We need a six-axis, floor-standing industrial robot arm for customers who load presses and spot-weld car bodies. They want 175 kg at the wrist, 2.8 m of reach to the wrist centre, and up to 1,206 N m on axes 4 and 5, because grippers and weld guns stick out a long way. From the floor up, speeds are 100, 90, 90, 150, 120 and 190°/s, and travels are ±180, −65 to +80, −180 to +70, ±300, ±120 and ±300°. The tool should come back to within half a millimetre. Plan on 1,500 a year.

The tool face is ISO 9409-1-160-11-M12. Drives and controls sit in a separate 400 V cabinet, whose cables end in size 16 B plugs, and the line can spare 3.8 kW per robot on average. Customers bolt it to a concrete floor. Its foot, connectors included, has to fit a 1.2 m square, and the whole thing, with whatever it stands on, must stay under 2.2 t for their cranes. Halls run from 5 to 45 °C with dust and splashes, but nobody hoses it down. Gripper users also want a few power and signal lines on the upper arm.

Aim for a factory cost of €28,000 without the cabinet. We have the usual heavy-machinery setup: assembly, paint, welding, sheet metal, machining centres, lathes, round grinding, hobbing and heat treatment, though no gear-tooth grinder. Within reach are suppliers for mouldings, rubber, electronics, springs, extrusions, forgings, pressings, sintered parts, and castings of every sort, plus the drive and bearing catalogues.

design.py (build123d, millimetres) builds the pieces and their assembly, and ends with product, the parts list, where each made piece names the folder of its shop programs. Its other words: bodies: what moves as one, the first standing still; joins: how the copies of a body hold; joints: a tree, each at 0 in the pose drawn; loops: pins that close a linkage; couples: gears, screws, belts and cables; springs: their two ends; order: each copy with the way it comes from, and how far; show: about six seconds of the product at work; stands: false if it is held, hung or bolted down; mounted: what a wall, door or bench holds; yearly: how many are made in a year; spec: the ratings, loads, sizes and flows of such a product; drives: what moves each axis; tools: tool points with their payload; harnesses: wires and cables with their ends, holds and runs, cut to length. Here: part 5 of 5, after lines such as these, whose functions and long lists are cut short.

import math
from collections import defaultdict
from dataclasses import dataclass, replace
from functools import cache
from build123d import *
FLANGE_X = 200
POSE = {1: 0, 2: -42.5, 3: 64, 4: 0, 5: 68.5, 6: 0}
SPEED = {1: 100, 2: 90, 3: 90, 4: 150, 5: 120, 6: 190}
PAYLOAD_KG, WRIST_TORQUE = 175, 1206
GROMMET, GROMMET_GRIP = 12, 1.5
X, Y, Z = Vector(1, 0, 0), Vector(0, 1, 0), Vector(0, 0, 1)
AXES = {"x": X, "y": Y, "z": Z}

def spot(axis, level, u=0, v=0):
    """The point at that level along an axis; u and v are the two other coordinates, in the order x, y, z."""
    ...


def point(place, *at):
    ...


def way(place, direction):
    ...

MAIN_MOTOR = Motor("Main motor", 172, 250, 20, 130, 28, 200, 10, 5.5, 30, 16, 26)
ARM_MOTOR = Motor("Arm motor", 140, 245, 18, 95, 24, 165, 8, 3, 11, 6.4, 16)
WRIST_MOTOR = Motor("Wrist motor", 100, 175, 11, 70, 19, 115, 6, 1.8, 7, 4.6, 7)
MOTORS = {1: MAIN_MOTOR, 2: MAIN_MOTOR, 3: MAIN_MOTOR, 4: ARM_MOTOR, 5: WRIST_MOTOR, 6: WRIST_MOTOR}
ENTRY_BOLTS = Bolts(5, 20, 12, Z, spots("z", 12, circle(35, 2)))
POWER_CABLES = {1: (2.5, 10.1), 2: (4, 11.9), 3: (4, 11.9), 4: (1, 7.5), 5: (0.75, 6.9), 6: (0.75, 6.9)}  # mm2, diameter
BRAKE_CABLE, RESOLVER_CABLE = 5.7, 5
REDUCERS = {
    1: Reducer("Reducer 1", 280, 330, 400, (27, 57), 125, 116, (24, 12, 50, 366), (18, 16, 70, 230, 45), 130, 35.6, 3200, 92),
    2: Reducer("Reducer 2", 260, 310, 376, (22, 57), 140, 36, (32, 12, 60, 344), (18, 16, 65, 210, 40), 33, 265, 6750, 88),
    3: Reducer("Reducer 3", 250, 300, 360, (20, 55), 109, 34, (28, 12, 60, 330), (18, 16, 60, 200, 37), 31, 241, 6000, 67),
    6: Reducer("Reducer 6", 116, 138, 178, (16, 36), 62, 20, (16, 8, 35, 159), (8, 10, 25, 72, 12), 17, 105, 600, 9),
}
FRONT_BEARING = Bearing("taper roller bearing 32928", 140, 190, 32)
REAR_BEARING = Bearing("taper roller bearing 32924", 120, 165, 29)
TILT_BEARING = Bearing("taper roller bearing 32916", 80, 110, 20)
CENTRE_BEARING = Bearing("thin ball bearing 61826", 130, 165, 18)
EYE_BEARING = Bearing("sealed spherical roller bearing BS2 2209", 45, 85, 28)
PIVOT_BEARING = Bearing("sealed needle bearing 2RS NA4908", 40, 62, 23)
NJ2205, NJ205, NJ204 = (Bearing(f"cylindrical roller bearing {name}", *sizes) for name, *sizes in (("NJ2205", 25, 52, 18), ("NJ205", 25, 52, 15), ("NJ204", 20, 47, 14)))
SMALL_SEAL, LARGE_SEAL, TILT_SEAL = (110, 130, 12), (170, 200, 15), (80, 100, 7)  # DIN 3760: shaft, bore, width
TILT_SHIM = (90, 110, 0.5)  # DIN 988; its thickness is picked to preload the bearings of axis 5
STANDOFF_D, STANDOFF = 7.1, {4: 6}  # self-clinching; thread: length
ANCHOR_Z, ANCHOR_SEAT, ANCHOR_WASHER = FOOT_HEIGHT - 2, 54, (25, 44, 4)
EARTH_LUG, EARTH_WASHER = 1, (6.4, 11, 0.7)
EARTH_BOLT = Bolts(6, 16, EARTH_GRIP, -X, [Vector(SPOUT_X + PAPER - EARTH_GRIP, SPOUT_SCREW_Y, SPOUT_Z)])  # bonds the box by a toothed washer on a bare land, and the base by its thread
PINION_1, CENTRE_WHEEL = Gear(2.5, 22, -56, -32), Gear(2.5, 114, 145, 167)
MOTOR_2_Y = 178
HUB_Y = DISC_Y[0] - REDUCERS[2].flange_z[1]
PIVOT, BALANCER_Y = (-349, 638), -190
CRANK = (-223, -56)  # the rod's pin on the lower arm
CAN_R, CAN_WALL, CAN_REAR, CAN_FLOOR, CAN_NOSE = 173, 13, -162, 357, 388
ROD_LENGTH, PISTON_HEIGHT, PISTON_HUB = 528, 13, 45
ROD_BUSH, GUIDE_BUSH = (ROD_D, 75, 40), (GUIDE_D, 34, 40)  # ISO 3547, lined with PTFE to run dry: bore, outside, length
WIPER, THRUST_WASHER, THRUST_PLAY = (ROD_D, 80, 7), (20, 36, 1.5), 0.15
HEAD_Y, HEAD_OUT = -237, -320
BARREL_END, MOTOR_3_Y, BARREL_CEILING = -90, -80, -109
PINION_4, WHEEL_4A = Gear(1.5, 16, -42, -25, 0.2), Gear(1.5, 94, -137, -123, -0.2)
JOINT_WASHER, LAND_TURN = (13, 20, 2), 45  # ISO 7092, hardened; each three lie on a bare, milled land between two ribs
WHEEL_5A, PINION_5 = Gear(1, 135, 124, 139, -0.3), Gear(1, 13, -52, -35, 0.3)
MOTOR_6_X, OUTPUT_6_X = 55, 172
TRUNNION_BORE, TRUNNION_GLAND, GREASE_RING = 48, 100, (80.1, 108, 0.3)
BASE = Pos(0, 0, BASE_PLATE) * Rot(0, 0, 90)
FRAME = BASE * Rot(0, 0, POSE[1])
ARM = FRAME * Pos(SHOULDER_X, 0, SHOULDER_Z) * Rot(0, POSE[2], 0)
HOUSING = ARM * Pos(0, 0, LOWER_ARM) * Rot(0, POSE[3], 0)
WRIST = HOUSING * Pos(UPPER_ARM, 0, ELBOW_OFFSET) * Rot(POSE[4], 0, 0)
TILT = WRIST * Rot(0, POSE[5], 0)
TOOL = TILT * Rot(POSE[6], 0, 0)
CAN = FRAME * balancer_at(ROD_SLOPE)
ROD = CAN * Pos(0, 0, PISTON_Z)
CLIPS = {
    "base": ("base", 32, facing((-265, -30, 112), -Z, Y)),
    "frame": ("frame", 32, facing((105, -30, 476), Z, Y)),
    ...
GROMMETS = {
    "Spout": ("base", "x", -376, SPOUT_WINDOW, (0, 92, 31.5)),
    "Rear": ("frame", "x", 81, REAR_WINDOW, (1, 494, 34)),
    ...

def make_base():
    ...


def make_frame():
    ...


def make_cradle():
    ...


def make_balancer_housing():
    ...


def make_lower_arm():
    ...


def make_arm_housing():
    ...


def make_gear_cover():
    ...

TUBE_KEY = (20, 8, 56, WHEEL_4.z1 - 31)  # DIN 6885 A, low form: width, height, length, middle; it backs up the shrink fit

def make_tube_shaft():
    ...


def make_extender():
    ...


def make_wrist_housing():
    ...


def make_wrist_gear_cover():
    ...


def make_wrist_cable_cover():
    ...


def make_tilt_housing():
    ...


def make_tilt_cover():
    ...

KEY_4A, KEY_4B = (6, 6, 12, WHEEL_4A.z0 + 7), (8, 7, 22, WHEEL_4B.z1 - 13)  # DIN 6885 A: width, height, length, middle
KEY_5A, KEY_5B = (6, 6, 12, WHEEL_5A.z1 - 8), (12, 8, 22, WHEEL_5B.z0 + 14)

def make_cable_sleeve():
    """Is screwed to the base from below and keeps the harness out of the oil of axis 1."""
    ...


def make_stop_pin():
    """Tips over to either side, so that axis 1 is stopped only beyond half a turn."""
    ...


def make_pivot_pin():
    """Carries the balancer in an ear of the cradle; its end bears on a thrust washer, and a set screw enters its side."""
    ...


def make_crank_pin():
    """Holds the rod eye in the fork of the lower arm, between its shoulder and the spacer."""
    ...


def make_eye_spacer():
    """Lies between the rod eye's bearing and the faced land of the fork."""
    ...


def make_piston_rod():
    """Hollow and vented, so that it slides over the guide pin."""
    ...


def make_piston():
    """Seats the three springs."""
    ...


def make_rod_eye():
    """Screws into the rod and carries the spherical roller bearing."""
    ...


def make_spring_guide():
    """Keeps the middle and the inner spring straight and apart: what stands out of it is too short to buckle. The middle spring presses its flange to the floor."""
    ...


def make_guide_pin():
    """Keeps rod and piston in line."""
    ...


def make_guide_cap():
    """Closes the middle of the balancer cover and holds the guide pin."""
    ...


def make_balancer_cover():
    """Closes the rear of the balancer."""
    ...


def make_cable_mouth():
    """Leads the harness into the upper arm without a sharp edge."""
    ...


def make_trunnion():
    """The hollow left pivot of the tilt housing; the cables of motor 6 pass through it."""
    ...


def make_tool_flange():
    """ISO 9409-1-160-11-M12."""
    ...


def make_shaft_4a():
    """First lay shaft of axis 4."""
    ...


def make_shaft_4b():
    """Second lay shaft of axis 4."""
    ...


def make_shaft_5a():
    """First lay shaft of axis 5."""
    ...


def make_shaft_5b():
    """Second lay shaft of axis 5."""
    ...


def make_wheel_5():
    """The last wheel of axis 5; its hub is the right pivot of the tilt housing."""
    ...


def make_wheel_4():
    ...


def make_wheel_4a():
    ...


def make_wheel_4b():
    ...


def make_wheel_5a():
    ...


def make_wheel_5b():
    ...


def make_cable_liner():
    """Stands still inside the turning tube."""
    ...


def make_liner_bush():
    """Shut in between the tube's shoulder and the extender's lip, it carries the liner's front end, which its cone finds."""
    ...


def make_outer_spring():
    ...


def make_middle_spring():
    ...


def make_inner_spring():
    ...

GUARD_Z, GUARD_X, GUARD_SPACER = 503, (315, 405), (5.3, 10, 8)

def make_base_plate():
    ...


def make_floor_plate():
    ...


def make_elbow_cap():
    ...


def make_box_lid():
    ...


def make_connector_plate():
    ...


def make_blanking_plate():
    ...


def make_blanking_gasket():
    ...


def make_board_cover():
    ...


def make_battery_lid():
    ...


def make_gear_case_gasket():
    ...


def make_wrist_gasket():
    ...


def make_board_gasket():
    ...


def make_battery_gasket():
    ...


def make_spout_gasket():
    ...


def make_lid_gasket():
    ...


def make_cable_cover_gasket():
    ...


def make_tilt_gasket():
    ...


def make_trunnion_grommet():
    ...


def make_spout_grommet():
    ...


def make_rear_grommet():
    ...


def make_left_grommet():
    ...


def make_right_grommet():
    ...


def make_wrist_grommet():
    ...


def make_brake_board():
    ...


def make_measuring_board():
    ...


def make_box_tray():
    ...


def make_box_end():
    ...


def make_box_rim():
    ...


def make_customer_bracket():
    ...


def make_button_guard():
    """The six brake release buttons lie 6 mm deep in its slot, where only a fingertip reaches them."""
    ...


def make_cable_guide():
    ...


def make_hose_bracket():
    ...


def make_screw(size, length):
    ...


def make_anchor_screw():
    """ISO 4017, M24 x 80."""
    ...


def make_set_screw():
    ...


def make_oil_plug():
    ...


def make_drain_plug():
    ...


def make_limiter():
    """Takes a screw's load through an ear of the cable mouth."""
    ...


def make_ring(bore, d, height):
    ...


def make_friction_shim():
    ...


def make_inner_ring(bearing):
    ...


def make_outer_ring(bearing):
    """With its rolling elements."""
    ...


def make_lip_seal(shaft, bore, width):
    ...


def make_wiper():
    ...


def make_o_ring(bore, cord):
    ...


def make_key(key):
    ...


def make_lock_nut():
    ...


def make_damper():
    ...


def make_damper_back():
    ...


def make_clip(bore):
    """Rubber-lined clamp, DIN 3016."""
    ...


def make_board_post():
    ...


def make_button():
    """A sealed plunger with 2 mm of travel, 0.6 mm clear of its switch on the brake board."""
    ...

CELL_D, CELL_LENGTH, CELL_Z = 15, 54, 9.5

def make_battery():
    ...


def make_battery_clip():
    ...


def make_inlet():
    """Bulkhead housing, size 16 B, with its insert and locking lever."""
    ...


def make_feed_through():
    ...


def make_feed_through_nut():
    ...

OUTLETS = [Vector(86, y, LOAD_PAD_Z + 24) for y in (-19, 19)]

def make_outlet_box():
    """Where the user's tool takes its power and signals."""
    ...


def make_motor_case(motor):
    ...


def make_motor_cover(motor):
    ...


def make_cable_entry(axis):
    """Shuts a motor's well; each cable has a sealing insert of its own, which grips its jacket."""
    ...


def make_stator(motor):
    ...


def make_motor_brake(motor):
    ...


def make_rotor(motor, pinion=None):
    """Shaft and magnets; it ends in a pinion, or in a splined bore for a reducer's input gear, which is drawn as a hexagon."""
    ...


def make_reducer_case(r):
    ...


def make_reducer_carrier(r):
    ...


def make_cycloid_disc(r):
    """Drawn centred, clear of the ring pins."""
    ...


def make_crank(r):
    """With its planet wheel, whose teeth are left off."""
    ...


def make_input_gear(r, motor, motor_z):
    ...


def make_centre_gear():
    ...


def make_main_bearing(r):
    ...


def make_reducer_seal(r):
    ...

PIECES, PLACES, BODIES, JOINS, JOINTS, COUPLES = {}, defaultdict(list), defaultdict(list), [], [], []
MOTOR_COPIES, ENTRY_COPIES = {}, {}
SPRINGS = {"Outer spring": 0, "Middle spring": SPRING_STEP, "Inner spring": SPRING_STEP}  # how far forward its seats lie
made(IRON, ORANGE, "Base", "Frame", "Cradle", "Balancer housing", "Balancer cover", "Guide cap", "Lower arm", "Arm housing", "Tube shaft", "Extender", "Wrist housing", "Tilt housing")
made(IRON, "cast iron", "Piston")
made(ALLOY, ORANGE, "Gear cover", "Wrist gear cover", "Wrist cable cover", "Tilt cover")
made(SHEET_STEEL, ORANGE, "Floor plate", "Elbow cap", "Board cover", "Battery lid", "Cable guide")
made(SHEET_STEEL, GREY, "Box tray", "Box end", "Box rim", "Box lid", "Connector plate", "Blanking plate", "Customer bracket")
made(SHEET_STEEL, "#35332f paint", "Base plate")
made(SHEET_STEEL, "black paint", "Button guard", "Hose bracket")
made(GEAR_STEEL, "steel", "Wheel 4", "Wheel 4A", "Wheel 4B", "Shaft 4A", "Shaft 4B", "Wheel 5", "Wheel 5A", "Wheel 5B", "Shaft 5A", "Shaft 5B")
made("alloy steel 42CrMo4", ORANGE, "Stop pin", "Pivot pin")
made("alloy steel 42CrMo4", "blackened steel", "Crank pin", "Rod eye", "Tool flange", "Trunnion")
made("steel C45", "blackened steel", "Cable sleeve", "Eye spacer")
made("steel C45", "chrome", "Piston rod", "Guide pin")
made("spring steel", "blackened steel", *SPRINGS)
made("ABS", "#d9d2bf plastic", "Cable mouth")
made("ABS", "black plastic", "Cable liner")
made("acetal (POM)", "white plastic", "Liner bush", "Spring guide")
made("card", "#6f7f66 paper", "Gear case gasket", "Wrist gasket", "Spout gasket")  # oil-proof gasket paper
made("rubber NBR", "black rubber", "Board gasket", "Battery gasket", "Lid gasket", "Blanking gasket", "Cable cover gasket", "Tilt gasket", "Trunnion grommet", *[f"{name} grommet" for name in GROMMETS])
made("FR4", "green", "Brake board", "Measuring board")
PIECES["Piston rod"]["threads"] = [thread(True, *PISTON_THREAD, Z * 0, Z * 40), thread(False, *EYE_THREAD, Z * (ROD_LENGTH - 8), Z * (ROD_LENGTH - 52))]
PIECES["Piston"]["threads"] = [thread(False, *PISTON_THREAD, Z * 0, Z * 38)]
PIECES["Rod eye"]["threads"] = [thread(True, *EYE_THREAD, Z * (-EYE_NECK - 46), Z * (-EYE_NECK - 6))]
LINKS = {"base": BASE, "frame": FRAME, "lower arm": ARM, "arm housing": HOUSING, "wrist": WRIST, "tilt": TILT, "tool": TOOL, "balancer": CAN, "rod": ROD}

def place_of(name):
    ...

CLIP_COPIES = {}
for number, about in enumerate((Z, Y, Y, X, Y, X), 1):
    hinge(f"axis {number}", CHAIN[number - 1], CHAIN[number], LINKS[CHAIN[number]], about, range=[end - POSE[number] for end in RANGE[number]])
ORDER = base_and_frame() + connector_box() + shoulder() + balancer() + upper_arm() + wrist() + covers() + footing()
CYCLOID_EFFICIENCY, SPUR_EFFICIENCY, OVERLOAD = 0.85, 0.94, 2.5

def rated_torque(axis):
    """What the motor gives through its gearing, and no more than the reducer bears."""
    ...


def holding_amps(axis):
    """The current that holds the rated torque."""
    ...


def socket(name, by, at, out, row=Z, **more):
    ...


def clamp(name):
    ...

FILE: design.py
def gland(name):
    body, axis, level, _, (u, v, _) = GROMMETS[name]
    return {"by": f"{name} grommet-1", "after": f"{name} grommet-1", "at": point(LINKS[body], spot(axis, level + GROMMET / 2, u, v)), "along": way(LINKS[body], AXES[axis])}


def breakout(link, at, along):
    return {"at": point(link, *at), "along": way(link, along)}


def via(link, *points):
    return [point(link, *at) for at in points]


def tied(*run):
    return {"via": list(run), "cover": "ties"}


LEADS = ("motor", "brake", "resolver")


def motor_ends(axis):
    """One plug to a cable, no two of a size."""
    m, cover, mm2 = MOTORS[axis], MOTOR_COPIES[axis][2], POWER_CABLES[axis][0]
    plugs = [("Mega-Fit 2x3", {"mm2": 4}) if mm2 > 1 else ("Mini-Fit 2x3", {}), ("Micro-Fit 2x2", {}), ("Micro-Fit 2x4", {})]
    late = {"after": "@motor 6"} if axis == 6 else {}
    return {f"{lead} {axis}": socket(cover, by, point(m.entry, at), X if m.boxed else -Z, Y, **rating, **late) for lead, at, (by, rating) in zip(LEADS, m.sockets, plugs)}


def entry_holds(axis):
    """The three inserts of a motor's entry plate, and the place before them where its cables part."""
    plate = ENTRY_COPIES[axis]
    inserts = {f"{lead} {axis} in": {"by": plate, "after": plate, **breakout(place_of(plate), (at.X, 0, ENTRY_BOLTS.grip / 2), Z)} for lead, at in zip(LEADS, MOTORS[axis].sockets)}
    return {**inserts, f"to {axis}": breakout(place_of(plate), (0, 0, 75), Z)}


def cable(kind, d, start, end, amps, *cores):
    return {"kind": kind, "d": d, "from": start, "to": end, "cores": [[net, str(a), str(b), colour, 0 if net.startswith(("PE", "PTC")) or colour == "screen" else amps] for net, a, b, colour in cores]}


def brake_pins(n):
    """The pins of an axis on J2 of the brake board: its brake, and its winding's thermistor."""
    return {2 * n - 1: f"BRAKE{n}", 2 * n + 11: "GND", 2 * n: f"PTC{n - 1}", 2 * n + 12: f"PTC{n}"}


def resolver_plug(n):
    return next(name for name, (_, _, axes) in RESOLVER_PLUGS.items() if n in axes)


def resolver_pins(n):
    """The pins of a resolver on the measuring board: three twisted pairs and the screen."""
    _, columns, axes = RESOLVER_PLUGS[resolver_plug(n)]
    pairs, k = ((f"EXC{1 + (n > 3)}", "GND"), (f"SIN{n}_P", f"SIN{n}_N"), (f"COS{n}_P", f"COS{n}_N")), axes.index(n)
    return {**{3 * k + column + row * columns: net for column, pair in enumerate(pairs, 1) for row, net in enumerate(pair)}, (10, 11, columns + 10)[k]: "GND"}


def motor_cables(n):
    """Power, brake with thermistor, and resolver of one axis. The power screen is earthed at both ends, the resolver's at the board."""
    size, d = POWER_CABLES[n]
    phases = [(net, 4 * (n - 1) + k, k, colour) for k, (net, colour) in enumerate(zip((f"U{n}", f"V{n}", f"W{n}", "PE"), PHASES), 1)]
    return [cable(f"4x{size} screened robot cable", d, "power", f"motor {n}", holding_amps(n), *phases, ("PE", 34 + n, 6, "screen")),
            cable("4x0.5 robot cable", BRAKE_CABLE, "brakes", f"brake {n}", 0.8, *[(net, pin, k, colour) for k, ((pin, net), colour) in enumerate(zip(brake_pins(n).items(), COLOURS), 1)]),
            cable("6x0.14 screened robot cable", RESOLVER_CABLE, resolver_plug(n), f"resolver {n}", 0.02,
                  *[(net, pin, k, colour) for k, ((pin, net), colour) in enumerate(zip(resolver_pins(n).items(), (*COLOURS[:6], "screen")), 1)])]


def user_cables(power, signals, skip=(0, 0)):
    """Power and signals for the user's tool, each between two ends."""
    return [cable("4x0.75 robot cable", 6.4, *power, 5, *[(net, skip[0] + k, k, colour) for k, (net, colour) in enumerate(zip(("CP1", "CP2", "CP3", "PE"), PHASES), 1)]),
            cable("8x0.25 screened robot cable", 6.4, *signals, 0.25, *[(f"CS{k}", skip[1] + k, k, colour) for k, colour in enumerate(COLOURS, 1)])]


# No two plugs in the board room are of one size
RESOLVER_PLUGS = {"resolvers 1-3": ("J2", 11, (3, 2, 1)), "resolvers 4-6": ("J3", 12, (4, 5, 6))}  # socket, columns, axes
LINK_PINS = {1: "+24V", 2: "GND", 3: "LINK_A", 4: "LINK_B", 5: "GND"}
BRAKE_SUPPLY_PINS = {1: "+24V", 2: "RELEASE", 4: "GND", 3: "PTC0", 6: "PTC6"}
PHASES, COLOURS = ("brown", "black", "grey", "green-yellow"), ("white", "brown", "green", "yellow", "grey", "pink", "blue", "red")
# Supply rails, all from the controller's cabinet, whose contactors and stop button cut the drives and drop the brakes:
#   400 V, 3 phases, PE and screen, from one drive to each motor: 9.3 A (axis 1, 4x2.5), 13.6 A (axes 2 and 3, 4x4), 6 A (axis 4, 4x1) and 4.3 A (axes 5 and 6, 4x0.75),
#     and for seconds up to two and a half times that, through the power inlet
#   PE: the power inlet's leading contact to the earth screw of box and base (4 mm2), and a core to each motor, which earths the link that carries it
#   24 V, 4.8 A, brakes: power inlet to J1 of the brake board and its two 6.3 A fuses; from its J2, 0.8 A to each brake (4x0.5) behind a 1.25 A fuse, by the controller's RELEASE line or a button
#   thermistors: the six windings' sensors in one loop, through the brake cables and the brake board to the power inlet; the controller stops the drives when it opens
#   24 V, 0.2 A, and the RS-485 link: signal inlet to J1 of the measuring board, which makes 5 V and 3.3 V behind a 0.5 A fuse; its J2 and J3 excite and read the six resolvers (6x0.14, screened)
#   3.6 V: battery to J4 of the measuring board, through a fuse and a blocking diode, for the turn counters
#   user's power (5 A) and signals: both inlets to the two feed-throughs at the elbow, and on to the outlet box
ARM_HARNESS = {
    "name": "Arm", "after": "@wrist gear cover",
    "ends": {
        **{name: {**socket(f"Inlet-{k}", "heavy-duty 40", Z * -14, -Z, X, amps=16, keyed="coding pins"), "on": "Connector plate-1", "drawn": f"Inlet-{k}"} for k, name in enumerate(("power", "signals"), 1)},
        "earth": socket("Earth screw-1", "ring M6", Z * -EARTH_LUG, way(place_of("Earth screw-1").inverse() * BASE, Y)),
        **{name: {"board": "Brake board-1", "ref": ref} for name, ref in (("brake supply", "J1"), ("brakes", "J2"))},
        "link": {"board": "Measuring board-1", "ref": "J1"}, **{name: {"board": "Measuring board-1", "ref": ref} for name, (ref, _, _) in RESOLVER_PLUGS.items()},
        **{name: end for axis in MOTORS for name, end in motor_ends(axis).items()},
        **{name: socket(f"Feed-through-{k}", "M23 12", Z * -22, -Z, X, keyed="coded inserts") for k, name in enumerate(("user power", "user signals"), 1)}},
    "holds": {
        **{name: clamp(name) for name in CLIPS if name not in ("nose", "wrist")}, "wrist": {**clamp("wrist"), "after": CLIP_COPIES["wrist"]},
        **{name: hold for axis in ENTRY_COPIES for name, hold in entry_holds(axis).items()},
        "box": gland("Spout"), "left wall": gland("Left"), "right wall": gland("Right"), "room": breakout(FRAME, (175, -4, 490), X), "left": breakout(FRAME, (110, 100, 500), X),
        "rear": breakout(HOUSING, (-208, -25, 21), Y), "side": breakout(HOUSING, (-130, 215, -50), X), "bulkhead": gland("Wrist"),
        "trunnion": {"by": "Trunnion grommet-1", "after": "Trunnion grommet-1", **breakout(TILT, (0, TRUNNION_GLAND + GROMMET / 2, 0), Y)}},
    "runs": [
        tied("power", 330, *via(BASE, (-530, 175, 95), (-450, 25, 93)), "box"), ["signals", 330, *via(BASE, (-530, -175, 95), (-450, -25, 93)), "box"],
        ["power", 225, "earth"],
        ["box", 106, "base", 1350, *via(BASE, (-180, 40, 70), (-90, 190, 45), (80, 215, 45), (190, 100, 45), (110, 0, 60), (10, 0, 160), (0, 0, 300), (0, 0, 430)), "frame", 71, "room"],
        *[tied("room", length, *via(FRAME, (x - 15, 20, z)), end) for end, length, x, z in (
            ("brake supply", 170, 260, 503), ("brakes", 270, 355, 505), ("link", 150, 240, 486), ("resolvers 1-3", 225, 314, 482), ("resolvers 4-6", 230, 314, 460))],
        tied("room", 185, *via(FRAME, (215, 20, 505), (215, 76, 510)), "left wall", 51, "left"),
        {"via": ["left", 480, *via(FRAME, (55, 140, 490), (72, 250, 480), (85, 320, 550), (55, 315, 620)), "to 1"], "cover": "orange sleeve"},
        {"via": ["left", 560, *via(FRAME, (60, 140, 525), (120, 215, 545), (250, 260, 520), (315, 355, 530)), "to 2"], "cover": "orange sleeve"},
        *[[f"to {axis}", outside, f"{lead} {axis} in", inside, f"{lead} {axis}"]
          for axis in ENTRY_COPIES for lead, outside, inside in zip(LEADS, (69, 73, 73), (29 if axis == 4 else 26, 32, 32))],
        tied("room", 135, "right wall", 120, "shoulder"),
        ["shoulder", 935, *via(FRAME, (280, -290, 480), (330, -300, 640), (320, -270, 780)), *via(ARM, (15, -240, 250)), "arm"],
        ["arm", 1135, *via(ARM, (-10, -228, 700), (-85, -180, 815), (-190, -150, 950), (-225, -150, 1100)), *via(HOUSING, (-222, -150, -40)), "elbow",
         45, "rear", 106, "case", 200, *via(HOUSING, (-195, 170, 0)), "side"],
        *[["side", length, *via(HOUSING, (-70, 190, -100), (-130, y + 20, -180), (-115, y, -255)), end] for end, length, y in (("user power", 415, 50), ("user signals", 365, 135))],
        tied("side", 335, *via(HOUSING, (40, 225, -80), (102, 238, -55)), "to 4"), tied("side", 560, *via(HOUSING, (40, 262, -85), (190, 265, -85), (245, 195, -38)), "to 3"),
        ["rear", 1691, *via(HOUSING, (-250, 40, 20), (-350, 50, 60), (-390, 20, 150), (-320, 0, 200), (300, 0, 200), (620, 0, 200)), "bulkhead", 60, "wrist", 585,
         *via(WRIST, (-368, 60, 0), (-330, 140, 0), (-180, 155, 30), (-50, 165, 5)), "trunnion"],
        *[["wrist", length, f"{lead} 5"] for lead, length in zip(LEADS, (106, 109, 109))],
        *[["trunnion", length, *via(TILT, (-30, 59, z)), f"{lead} 6"] for lead, length, z in zip(LEADS, (110, 115, 115), (0, 5, -5))]],
    "wires": [["PE", "power.PE", "earth.1", "4 mm2 green-yellow"]],
    "cables": [
        *[each for axis in MOTORS for each in motor_cables(axis)],
        cable("5x0.75 robot cable", 7, "power", "brake supply", 4.8, *[(net, k, pin, colour) for k, ((pin, net), colour) in enumerate(zip(BRAKE_SUPPLY_PINS.items(), COLOURS), 25)]),
        cable("4x0.25 screened robot cable", 5.2, "signals", "link", 0.2, *[(net, pin, pin, colour) for (pin, net), colour in zip(LINK_PINS.items(), (*COLOURS[:4], "screen"))]),
        *user_cables(("power", "user power"), ("signals", "user signals"), (30, 10))]}
USER_LEADS = {
    "name": "User", "after": "Outlet box-1",
    "ends": {f"{kind} {side}": end for k, kind in enumerate(("power", "signals")) for side, end in (
        ("in", socket(f"Feed-through-{k + 1}", "M23 12", Z * 24, Z, X, keyed="coded inserts")), ("out", socket("Outlet box-1", "M23 12", OUTLETS[k], X, keyed="coded inserts")))},
    "holds": {"nose": clamp("nose"), "below": breakout(HOUSING, (205, 145, 155), Z), "above": breakout(HOUSING, (205, 145, 245), Z)},
    "runs": [["power in", 610, *via(HOUSING, (250, 110, -220), (300, 200, -40)), "below"], {"via": ["signals in", 600, *via(HOUSING, (250, 175, -220), (300, 230, -40)), "below"], "cover": "orange sleeve"},
             ["below", 45, "nose", 45, "above"],
             ["above", 285, *via(HOUSING, (215, 120, 310), (225, 20, 355)), "power out"], ["above", 240, *via(HOUSING, (210, 125, 310), (210, 55, 355)), "signals out"]],
    "cables": user_cables(("power in", "power out"), ("signals in", "signals out"))}

BATTERY_LEAD = {
    "name": "Battery", "after": "@battery",
    "ends": {"cell": socket("Battery-1", "lead", Vector(-CELL_LENGTH / 2, 0, CELL_Z), -X, Y), "board": {"board": "Measuring board-1", "ref": "J4"}},
    "runs": [["cell", 75, "board"]],
    "wires": [["BAT", "cell.1", "board.1", "AWG26 red", 0.01], ["GND", "cell.2", "board.2", "AWG26 black", 0.01]]}
HARNESSES = [ARM_HARNESS, USER_LEADS, BATTERY_LEAD]


def drive(axis):
    rated = rated_torque(axis)
    return {"joint": f"axis {axis}", "by": MOTOR_COPIES[axis][:2], "rated": round(rated), "peak": round(OVERLOAD * rated), "speed": SPEED[axis], "brake": True}


def move(seconds, *angles):
    return {"move": {f"axis {axis}": angle - POSE[axis] for axis, angle in enumerate(angles, 1)}, "seconds": seconds}


def copies(name, piece):
    return [place * piece for place in PLACES[name]]


if __name__ == "__main__":
    assembly = Compound(children=[
        *copies("Base", make_base()),  # Base
        *copies("Frame", make_frame()),  # Frame
        *copies("Cradle", make_cradle()),  # Cradle
        *copies("Balancer housing", make_balancer_housing()),  # Balancer housing
        *copies("Balancer cover", make_balancer_cover()),  # Balancer cover
        *copies("Guide cap", make_guide_cap()),  # Guide cap
        *copies("Lower arm", make_lower_arm()),  # Lower arm
        *copies("Arm housing", make_arm_housing()),  # Arm housing
        *copies("Tube shaft", make_tube_shaft()),  # Tube shaft
        *copies("Extender", make_extender()),  # Extender
        *copies("Wrist housing", make_wrist_housing()),  # Wrist housing
        *copies("Tilt housing", make_tilt_housing()),  # Tilt housing
        *copies("Piston", make_piston()),  # Piston
        *copies("Gear cover", make_gear_cover()),  # Gear cover
        *copies("Wrist gear cover", make_wrist_gear_cover()),  # Wrist gear cover
        *copies("Wrist cable cover", make_wrist_cable_cover()),  # Wrist cable cover
        *copies("Tilt cover", make_tilt_cover()),  # Tilt cover
        *copies("Floor plate", make_floor_plate()),  # Floor plate
        *copies("Elbow cap", make_elbow_cap()),  # Elbow cap
        *copies("Board cover", make_board_cover()),  # Board cover
        *copies("Battery lid", make_battery_lid()),  # Battery lid
        *copies("Cable guide", make_cable_guide()),  # Cable guide
        *copies("Box tray", make_box_tray()),  # Box tray
        *copies("Box end", make_box_end()),  # Box end
        *copies("Box rim", make_box_rim()),  # Box rim
        *copies("Box lid", make_box_lid()),  # Box lid
        *copies("Connector plate", make_connector_plate()),  # Connector plate
        *copies("Blanking plate", make_blanking_plate()),  # Blanking plate
        *copies("Blanking gasket", make_blanking_gasket()),  # Blanking gasket
        *copies("Customer bracket", make_customer_bracket()),  # Customer bracket
        *copies("Base plate", make_base_plate()),  # Base plate
        *copies("Button guard", make_button_guard()),  # Button guard
        *copies("Hose bracket", make_hose_bracket()),  # Hose bracket
        *copies("Wheel 4", make_wheel_4()),  # Wheel 4
        *copies("Wheel 4A", make_wheel_4a()),  # Wheel 4A
        *copies("Wheel 4B", make_wheel_4b()),  # Wheel 4B
        *copies("Shaft 4A", make_shaft_4a()),  # Shaft 4A
        *copies("Shaft 4B", make_shaft_4b()),  # Shaft 4B
        *copies("Wheel 5", make_wheel_5()),  # Wheel 5
        *copies("Wheel 5A", make_wheel_5a()),  # Wheel 5A
        *copies("Wheel 5B", make_wheel_5b()),  # Wheel 5B
        *copies("Shaft 5A", make_shaft_5a()),  # Shaft 5A
        *copies("Shaft 5B", make_shaft_5b()),  # Shaft 5B
        *copies("Stop pin", make_stop_pin()),  # Stop pin
        *copies("Pivot pin", make_pivot_pin()),  # Pivot pin
        *copies("Crank pin", make_crank_pin()),  # Crank pin
        *copies("Rod eye", make_rod_eye()),  # Rod eye
        *copies("Tool flange", make_tool_flange()),  # Tool flange
        *copies("Trunnion", make_trunnion()),  # Trunnion
        *copies("Cable sleeve", make_cable_sleeve()),  # Cable sleeve
        *copies("Eye spacer", make_eye_spacer()),  # Eye spacer
        *copies("Piston rod", make_piston_rod()),  # Piston rod
        *copies("Guide pin", make_guide_pin()),  # Guide pin
        *copies("Outer spring", make_outer_spring()),  # Outer spring
        *copies("Middle spring", make_middle_spring()),  # Middle spring
        *copies("Inner spring", make_inner_spring()),  # Inner spring
        *copies("Cable mouth", make_cable_mouth()),  # Cable mouth
        *copies("Cable liner", make_cable_liner()),  # Cable liner
        *copies("Liner bush", make_liner_bush()),  # Liner bush
        *copies("Spring guide", make_spring_guide()),  # Spring guide
        *copies("Gear case gasket", make_gear_case_gasket()),  # Gear case gasket
        *copies("Wrist gasket", make_wrist_gasket()),  # Wrist gasket
        *copies("Board gasket", make_board_gasket()),  # Board gasket
        *copies("Battery gasket", make_battery_gasket()),  # Battery gasket
        *copies("Spout gasket", make_spout_gasket()),  # Spout gasket
        *copies("Lid gasket", make_lid_gasket()),  # Lid gasket
        *copies("Cable cover gasket", make_cable_cover_gasket()),  # Cable cover gasket
        *copies("Tilt gasket", make_tilt_gasket()),  # Tilt gasket
        *copies("Trunnion grommet", make_trunnion_grommet()),  # Trunnion grommet
        *copies("Spout grommet", make_spout_grommet()),  # Spout grommet
        *copies("Rear grommet", make_rear_grommet()),  # Rear grommet
        *copies("Left grommet", make_left_grommet()),  # Left grommet
        *copies("Right grommet", make_right_grommet()),  # Right grommet
        *copies("Wrist grommet", make_wrist_grommet()),  # Wrist grommet
        *copies("Brake board", make_brake_board()),  # Brake board
        *copies("Measuring board", make_measuring_board()),  # Measuring board
        *copies("Anchor screw", make_anchor_screw()),  # Anchor screw
        *copies("Anchor washer", make_ring(*ANCHOR_WASHER)),  # Anchor washer
        *copies("Arm motor bearing", make_ring(ARM_MOTOR.shaft, 2 * ARM_MOTOR.shaft + 8, 14)),  # Arm motor bearing
        *copies("Arm motor brake", make_motor_brake(ARM_MOTOR)),  # Arm motor brake
        *copies("Arm motor case", make_motor_case(ARM_MOTOR)),  # Arm motor case
        *copies("Arm motor cover", make_motor_cover(ARM_MOTOR)),  # Arm motor cover
        *copies("Arm motor resolver", make_ring(ARM_MOTOR.shaft + 1, 52, 16)),  # Arm motor resolver
        *copies("Arm motor rotor with pinion", make_rotor(ARM_MOTOR, PINION_4)),  # Arm motor rotor with pinion
        *copies("Arm motor seal", make_ring(ARM_MOTOR.shaft, ARM_MOTOR.shaft + 10, 6)),  # Arm motor seal
        *copies("Arm motor stator", make_stator(ARM_MOTOR)),  # Arm motor stator
        *copies("Battery", make_battery()),  # Battery
        *copies("Battery clip", make_battery_clip()),  # Battery clip
        *copies("Bearing 2209 inner", make_inner_ring(EYE_BEARING)),  # Bearing 2209 inner
        *copies("Bearing 2209 outer", make_outer_ring(EYE_BEARING)),  # Bearing 2209 outer
        *copies("Bearing 32916 inner", make_inner_ring(TILT_BEARING)),  # Bearing 32916 inner
        *copies("Bearing 32916 outer", make_outer_ring(TILT_BEARING)),  # Bearing 32916 outer
        *copies("Bearing 32924 inner", make_inner_ring(REAR_BEARING)),  # Bearing 32924 inner
        *copies("Bearing 32924 outer", make_outer_ring(REAR_BEARING)),  # Bearing 32924 outer
        *copies("Bearing 32928 inner", make_inner_ring(FRONT_BEARING)),  # Bearing 32928 inner
        *copies("Bearing 32928 outer", make_outer_ring(FRONT_BEARING)),  # Bearing 32928 outer
        *copies("Bearing 61826 inner", make_inner_ring(CENTRE_BEARING)),  # Bearing 61826 inner
        *copies("Bearing 61826 outer", make_outer_ring(CENTRE_BEARING)),  # Bearing 61826 outer
        *copies("Bearing NA4908 inner", make_inner_ring(PIVOT_BEARING)),  # Bearing NA4908 inner
        *copies("Bearing NA4908 outer", make_outer_ring(PIVOT_BEARING)),  # Bearing NA4908 outer
        *copies("Bearing NJ2205 inner", make_inner_ring(NJ2205)),  # Bearing NJ2205 inner
        *copies("Bearing NJ2205 outer", make_outer_ring(NJ2205)),  # Bearing NJ2205 outer
        *copies("Bearing NJ204 inner", make_inner_ring(NJ204)),  # Bearing NJ204 inner
        *copies("Bearing NJ204 outer", make_outer_ring(NJ204)),  # Bearing NJ204 outer
        *copies("Bearing NJ205 inner", make_inner_ring(NJ205)),  # Bearing NJ205 inner
        *copies("Bearing NJ205 outer", make_outer_ring(NJ205)),  # Bearing NJ205 outer
        *copies("Board post", make_board_post()),  # Board post
        *copies("Button", make_button()),  # Button
        *copies("Cable clamp 12", make_clip(12)),  # Cable clamp 12
        *copies("Cable clamp 17", make_clip(17)),  # Cable clamp 17
        *copies("Cable clamp 24", make_clip(24)),  # Cable clamp 24
        *copies("Cable clamp 30", make_clip(30)),  # Cable clamp 30
        *copies("Cable clamp 32", make_clip(32)),  # Cable clamp 32
        *copies("Cable entry 8", make_cable_entry(4)),  # Cable entry 8
        *copies("Cable entry 10", make_cable_entry(1)),  # Cable entry 10
        *copies("Cable entry 12", make_cable_entry(2)),  # Cable entry 12
        *copies("Damper", make_damper()),  # Damper
        *copies("Damper back", make_damper_back()),  # Damper back
        *copies("Dowel 8x20", make_ring(0, 8, 20)),  # Dowel 8x20
        *copies("Dowel 12x30", make_ring(0, 12, 30)),  # Dowel 12x30
        *copies("Dowel 16x70", make_ring(0, 16, 70)),  # Dowel 16x70
        *copies("Drain plug", make_drain_plug()),  # Drain plug
        *copies("Earth screw", make_screw(EARTH_BOLT.size, EARTH_BOLT.length)),  # Earth screw
        *copies("Earth washer", make_ring(*EARTH_WASHER)),  # Earth washer
        *copies("Feed-through", make_feed_through()),  # Feed-through
        *copies("Feed-through nut", make_feed_through_nut()),  # Feed-through nut
        *copies("Flange washer", make_ring(*JOINT_WASHER)),  # Flange washer
        *copies("Friction shim", make_friction_shim()),  # Friction shim
        *copies("Grease ring", make_ring(*GREASE_RING)),  # Grease ring
        *copies("Guard spacer", make_ring(*GUARD_SPACER)),  # Guard spacer
        *copies("Guide bush", make_ring(*GUIDE_BUSH)),  # Guide bush
        *copies("Inlet", make_inlet()),  # Inlet
        *copies("Key 6x6x12", make_key(KEY_4A)),  # Key 6x6x12
        *copies("Key 12x8x22", make_key(KEY_5B)),  # Key 12x8x22
        *copies("Key 8x7x22", make_key(KEY_4B)),  # Key 8x7x22
        *copies("Key 20x8x56", make_key(TUBE_KEY)),  # Key 20x8x56
        *copies("Limiter", make_limiter()),  # Limiter
        *copies("Lip seal 80x100x7", make_lip_seal(*TILT_SEAL)),  # Lip seal 80x100x7
        *copies("Lip seal 110x130x12", make_lip_seal(*SMALL_SEAL)),  # Lip seal 110x130x12
        *copies("Lip seal 170x200x15", make_lip_seal(*LARGE_SEAL)),  # Lip seal 170x200x15
        *copies("Lock nut", make_lock_nut()),  # Lock nut
        *copies("Main motor bearing", make_ring(MAIN_MOTOR.shaft, 2 * MAIN_MOTOR.shaft + 8, 14)),  # Main motor bearing
        *copies("Main motor brake", make_motor_brake(MAIN_MOTOR)),  # Main motor brake
        *copies("Main motor case", make_motor_case(MAIN_MOTOR)),  # Main motor case
        *copies("Main motor cover", make_motor_cover(MAIN_MOTOR)),  # Main motor cover
        *copies("Main motor resolver", make_ring(MAIN_MOTOR.shaft + 1, 52, 16)),  # Main motor resolver
        *copies("Main motor rotor", make_rotor(MAIN_MOTOR)),  # Main motor rotor
        *copies("Main motor rotor with pinion", make_rotor(MAIN_MOTOR, PINION_1)),  # Main motor rotor with pinion
        *copies("Main motor seal", make_ring(MAIN_MOTOR.shaft, MAIN_MOTOR.shaft + 10, 6)),  # Main motor seal
        *copies("Main motor stator", make_stator(MAIN_MOTOR)),  # Main motor stator
        *copies("O-ring 67x2", make_o_ring(67, 2)),  # O-ring 67x2
        *copies("O-ring 92x2", make_o_ring(92, 2)),  # O-ring 92x2
        *copies("O-ring 112x2", make_o_ring(112, 2)),  # O-ring 112x2
        *copies("O-ring 127x2", make_o_ring(127, 2)),  # O-ring 127x2
        *copies("O-ring 138x2", make_o_ring(138, 2)),  # O-ring 138x2
        *copies("O-ring 192x3", make_o_ring(192, 3)),  # O-ring 192x3
        *copies("O-ring 300x3", make_o_ring(300, 3)),  # O-ring 300x3
        *copies("O-ring 310x3", make_o_ring(310, 3)),  # O-ring 310x3
        *copies("O-ring 330x3", make_o_ring(330, 3)),  # O-ring 330x3
        *copies("Oil plug", make_oil_plug()),  # Oil plug
        *copies("Outlet box", make_outlet_box()),  # Outlet box
        *copies("Reducer 1 carrier", make_reducer_carrier(REDUCERS[1])),  # Reducer 1 carrier
        *copies("Reducer 1 case", make_reducer_case(REDUCERS[1])),  # Reducer 1 case
        *copies("Reducer 1 centre gear", make_centre_gear()),  # Reducer 1 centre gear
        *copies("Reducer 1 crank", make_crank(REDUCERS[1])),  # Reducer 1 crank
        *copies("Reducer 1 disc", make_cycloid_disc(REDUCERS[1])),  # Reducer 1 disc
        *copies("Reducer 1 main bearing", make_main_bearing(REDUCERS[1])),  # Reducer 1 main bearing
        *copies("Reducer 1 seal", make_reducer_seal(REDUCERS[1])),  # Reducer 1 seal
        *copies("Reducer 2 carrier", make_reducer_carrier(REDUCERS[2])),  # Reducer 2 carrier
        *copies("Reducer 2 case", make_reducer_case(REDUCERS[2])),  # Reducer 2 case
        *copies("Reducer 2 crank", make_crank(REDUCERS[2])),  # Reducer 2 crank
        *copies("Reducer 2 disc", make_cycloid_disc(REDUCERS[2])),  # Reducer 2 disc
        *copies("Reducer 2 input gear", make_input_gear(REDUCERS[2], MOTORS[2], MOTOR_2_Y - HUB_Y)),  # Reducer 2 input gear
        *copies("Reducer 2 main bearing", make_main_bearing(REDUCERS[2])),  # Reducer 2 main bearing
        *copies("Reducer 2 seal", make_reducer_seal(REDUCERS[2])),  # Reducer 2 seal
        *copies("Reducer 3 carrier", make_reducer_carrier(REDUCERS[3])),  # Reducer 3 carrier
        *copies("Reducer 3 case", make_reducer_case(REDUCERS[3])),  # Reducer 3 case
        *copies("Reducer 3 crank", make_crank(REDUCERS[3])),  # Reducer 3 crank
        *copies("Reducer 3 disc", make_cycloid_disc(REDUCERS[3])),  # Reducer 3 disc
        *copies("Reducer 3 input gear", make_input_gear(REDUCERS[3], MOTORS[3], MOTOR_3_Y - HEAD_Y)),  # Reducer 3 input gear
        *copies("Reducer 3 main bearing", make_main_bearing(REDUCERS[3])),  # Reducer 3 main bearing
        *copies("Reducer 3 seal", make_reducer_seal(REDUCERS[3])),  # Reducer 3 seal
        *copies("Reducer 6 carrier", make_reducer_carrier(REDUCERS[6])),  # Reducer 6 carrier
        *copies("Reducer 6 case", make_reducer_case(REDUCERS[6])),  # Reducer 6 case
        *copies("Reducer 6 crank", make_crank(REDUCERS[6])),  # Reducer 6 crank
        *copies("Reducer 6 disc", make_cycloid_disc(REDUCERS[6])),  # Reducer 6 disc
        *copies("Reducer 6 input gear", make_input_gear(REDUCERS[6], MOTORS[6], OUTPUT_6_X - MOTOR_6_X)),  # Reducer 6 input gear
        *copies("Reducer 6 main bearing", make_main_bearing(REDUCERS[6])),  # Reducer 6 main bearing
        *copies("Reducer 6 seal", make_reducer_seal(REDUCERS[6])),  # Reducer 6 seal
        *copies("Rod bush", make_ring(*ROD_BUSH)),  # Rod bush
        *copies("Screw M3x6", make_screw(3, 6)),  # Screw M3x6
        *copies("Screw M4x10", make_screw(4, 10)),  # Screw M4x10
        *copies("Screw M5x10", make_screw(5, 10)),  # Screw M5x10
        *copies("Screw M5x20", make_screw(5, 20)),  # Screw M5x20
        *copies("Screw M6x12", make_screw(6, 12)),  # Screw M6x12
        *copies("Screw M6x16", make_screw(6, 16)),  # Screw M6x16
        *copies("Screw M6x20", make_screw(6, 20)),  # Screw M6x20
        *copies("Screw M6x55", make_screw(6, 55)),  # Screw M6x55
        *copies("Screw M8x16", make_screw(8, 16)),  # Screw M8x16
        *copies("Screw M8x20", make_screw(8, 20)),  # Screw M8x20
        *copies("Screw M8x25", make_screw(8, 25)),  # Screw M8x25
        *copies("Screw M8x30", make_screw(8, 30)),  # Screw M8x30
        *copies("Screw M8x35", make_screw(8, 35)),  # Screw M8x35
        *copies("Screw M8x40", make_screw(8, 40)),  # Screw M8x40
        *copies("Screw M10x25", make_screw(10, 25)),  # Screw M10x25
        *copies("Screw M10x35", make_screw(10, 35)),  # Screw M10x35
        *copies("Screw M10x75", make_screw(10, 75)),  # Screw M10x75
        *copies("Screw M12x20", make_screw(12, 20)),  # Screw M12x20
        *copies("Screw M12x40", make_screw(12, 40)),  # Screw M12x40
        *copies("Screw M12x50", make_screw(12, 50)),  # Screw M12x50
        *copies("Screw M12x60", make_screw(12, 60)),  # Screw M12x60
        *copies("Screw M16x60", make_screw(16, 60)),  # Screw M16x60
        *copies("Screw M16x65", make_screw(16, 65)),  # Screw M16x65
        *copies("Screw M16x70", make_screw(16, 70)),  # Screw M16x70
        *copies("Set screw", make_set_screw()),  # Set screw
        *copies("Shim", make_ring(*TILT_SHIM)),  # Shim
        *copies("Standoff M4", make_ring(4, STANDOFF_D, STANDOFF[4])),  # Standoff M4
        *copies("Thrust washer", make_ring(*THRUST_WASHER)),  # Thrust washer
        *copies("Wiper", make_wiper()),  # Wiper
        *copies("Wrist motor bearing", make_ring(WRIST_MOTOR.shaft, 2 * WRIST_MOTOR.shaft + 8, 14)),  # Wrist motor bearing
        *copies("Wrist motor brake", make_motor_brake(WRIST_MOTOR)),  # Wrist motor brake
        *copies("Wrist motor case", make_motor_case(WRIST_MOTOR)),  # Wrist motor case
        *copies("Wrist motor cover", make_motor_cover(WRIST_MOTOR)),  # Wrist motor cover
        *copies("Wrist motor resolver", make_ring(WRIST_MOTOR.shaft + 1, 52, 16)),  # Wrist motor resolver
        *copies("Wrist motor rotor", make_rotor(WRIST_MOTOR)),  # Wrist motor rotor
        *copies("Wrist motor rotor with pinion", make_rotor(WRIST_MOTOR, PINION_5)),  # Wrist motor rotor with pinion
        *copies("Wrist motor seal", make_ring(WRIST_MOTOR.shaft, WRIST_MOTOR.shaft + 10, 6)),  # Wrist motor seal
        *copies("Wrist motor stator", make_stator(WRIST_MOTOR)),  # Wrist motor stator
    ])

product = {
    "name": "Six-axis industrial robot, 175 kg at 2.8 m",
    "yearly": 1500,
    "pieces": PIECES,
    "bodies": {body: BODIES[body] for body in sorted(BODIES, key=lambda body: body != "base")},
    "joins": JOINS,
    "joints": JOINTS,
    "couples": COUPLES,
    "loops": [{"between": ["rod", "lower arm"], "at": point(ARM, spot("y", BALANCER_Y, *CRANK)), "axis": way(ARM, Y)}],
    "springs": [{"copy": f"{name}-1", "from": ["rod", point(ROD, Z * (PISTON_HEIGHT + step))], "to": ["balancer", point(CAN, Z * (CAN_FLOOR + step))]} for name, step in SPRINGS.items()],
    "drives": [drive(axis) for axis in POSE],
    "tools": [{"on": "Tool flange-1", "at": point(TOOL, X * FLANGE_X), "payload_kg": PAYLOAD_KG}],
    "harnesses": HARNESSES,
    "order": ORDER,
    "show": [move(1.4, 50, 25, 20, 0, 45, 0), move(1.0, 30, 0, -20, 60, 60, 90), move(1.4, -60, 10, -35, -60, -55, -90), move(1.2, -80, 35, 10, 0, 45, -150), move(1.4, *POSE.values())],
    "stands": False,
    "mounted": ["Base plate-1"],
    "spec": {"grams": 1_700_000 + 240_000, "volts": 400, "watts": 3800, "mates": [["Tool flange-1", "PCD 160"]],
             "loads": [{"joint": f"axis {axis}", "newton_metres": WRIST_TORQUE} for axis in (4, 5)]},
}
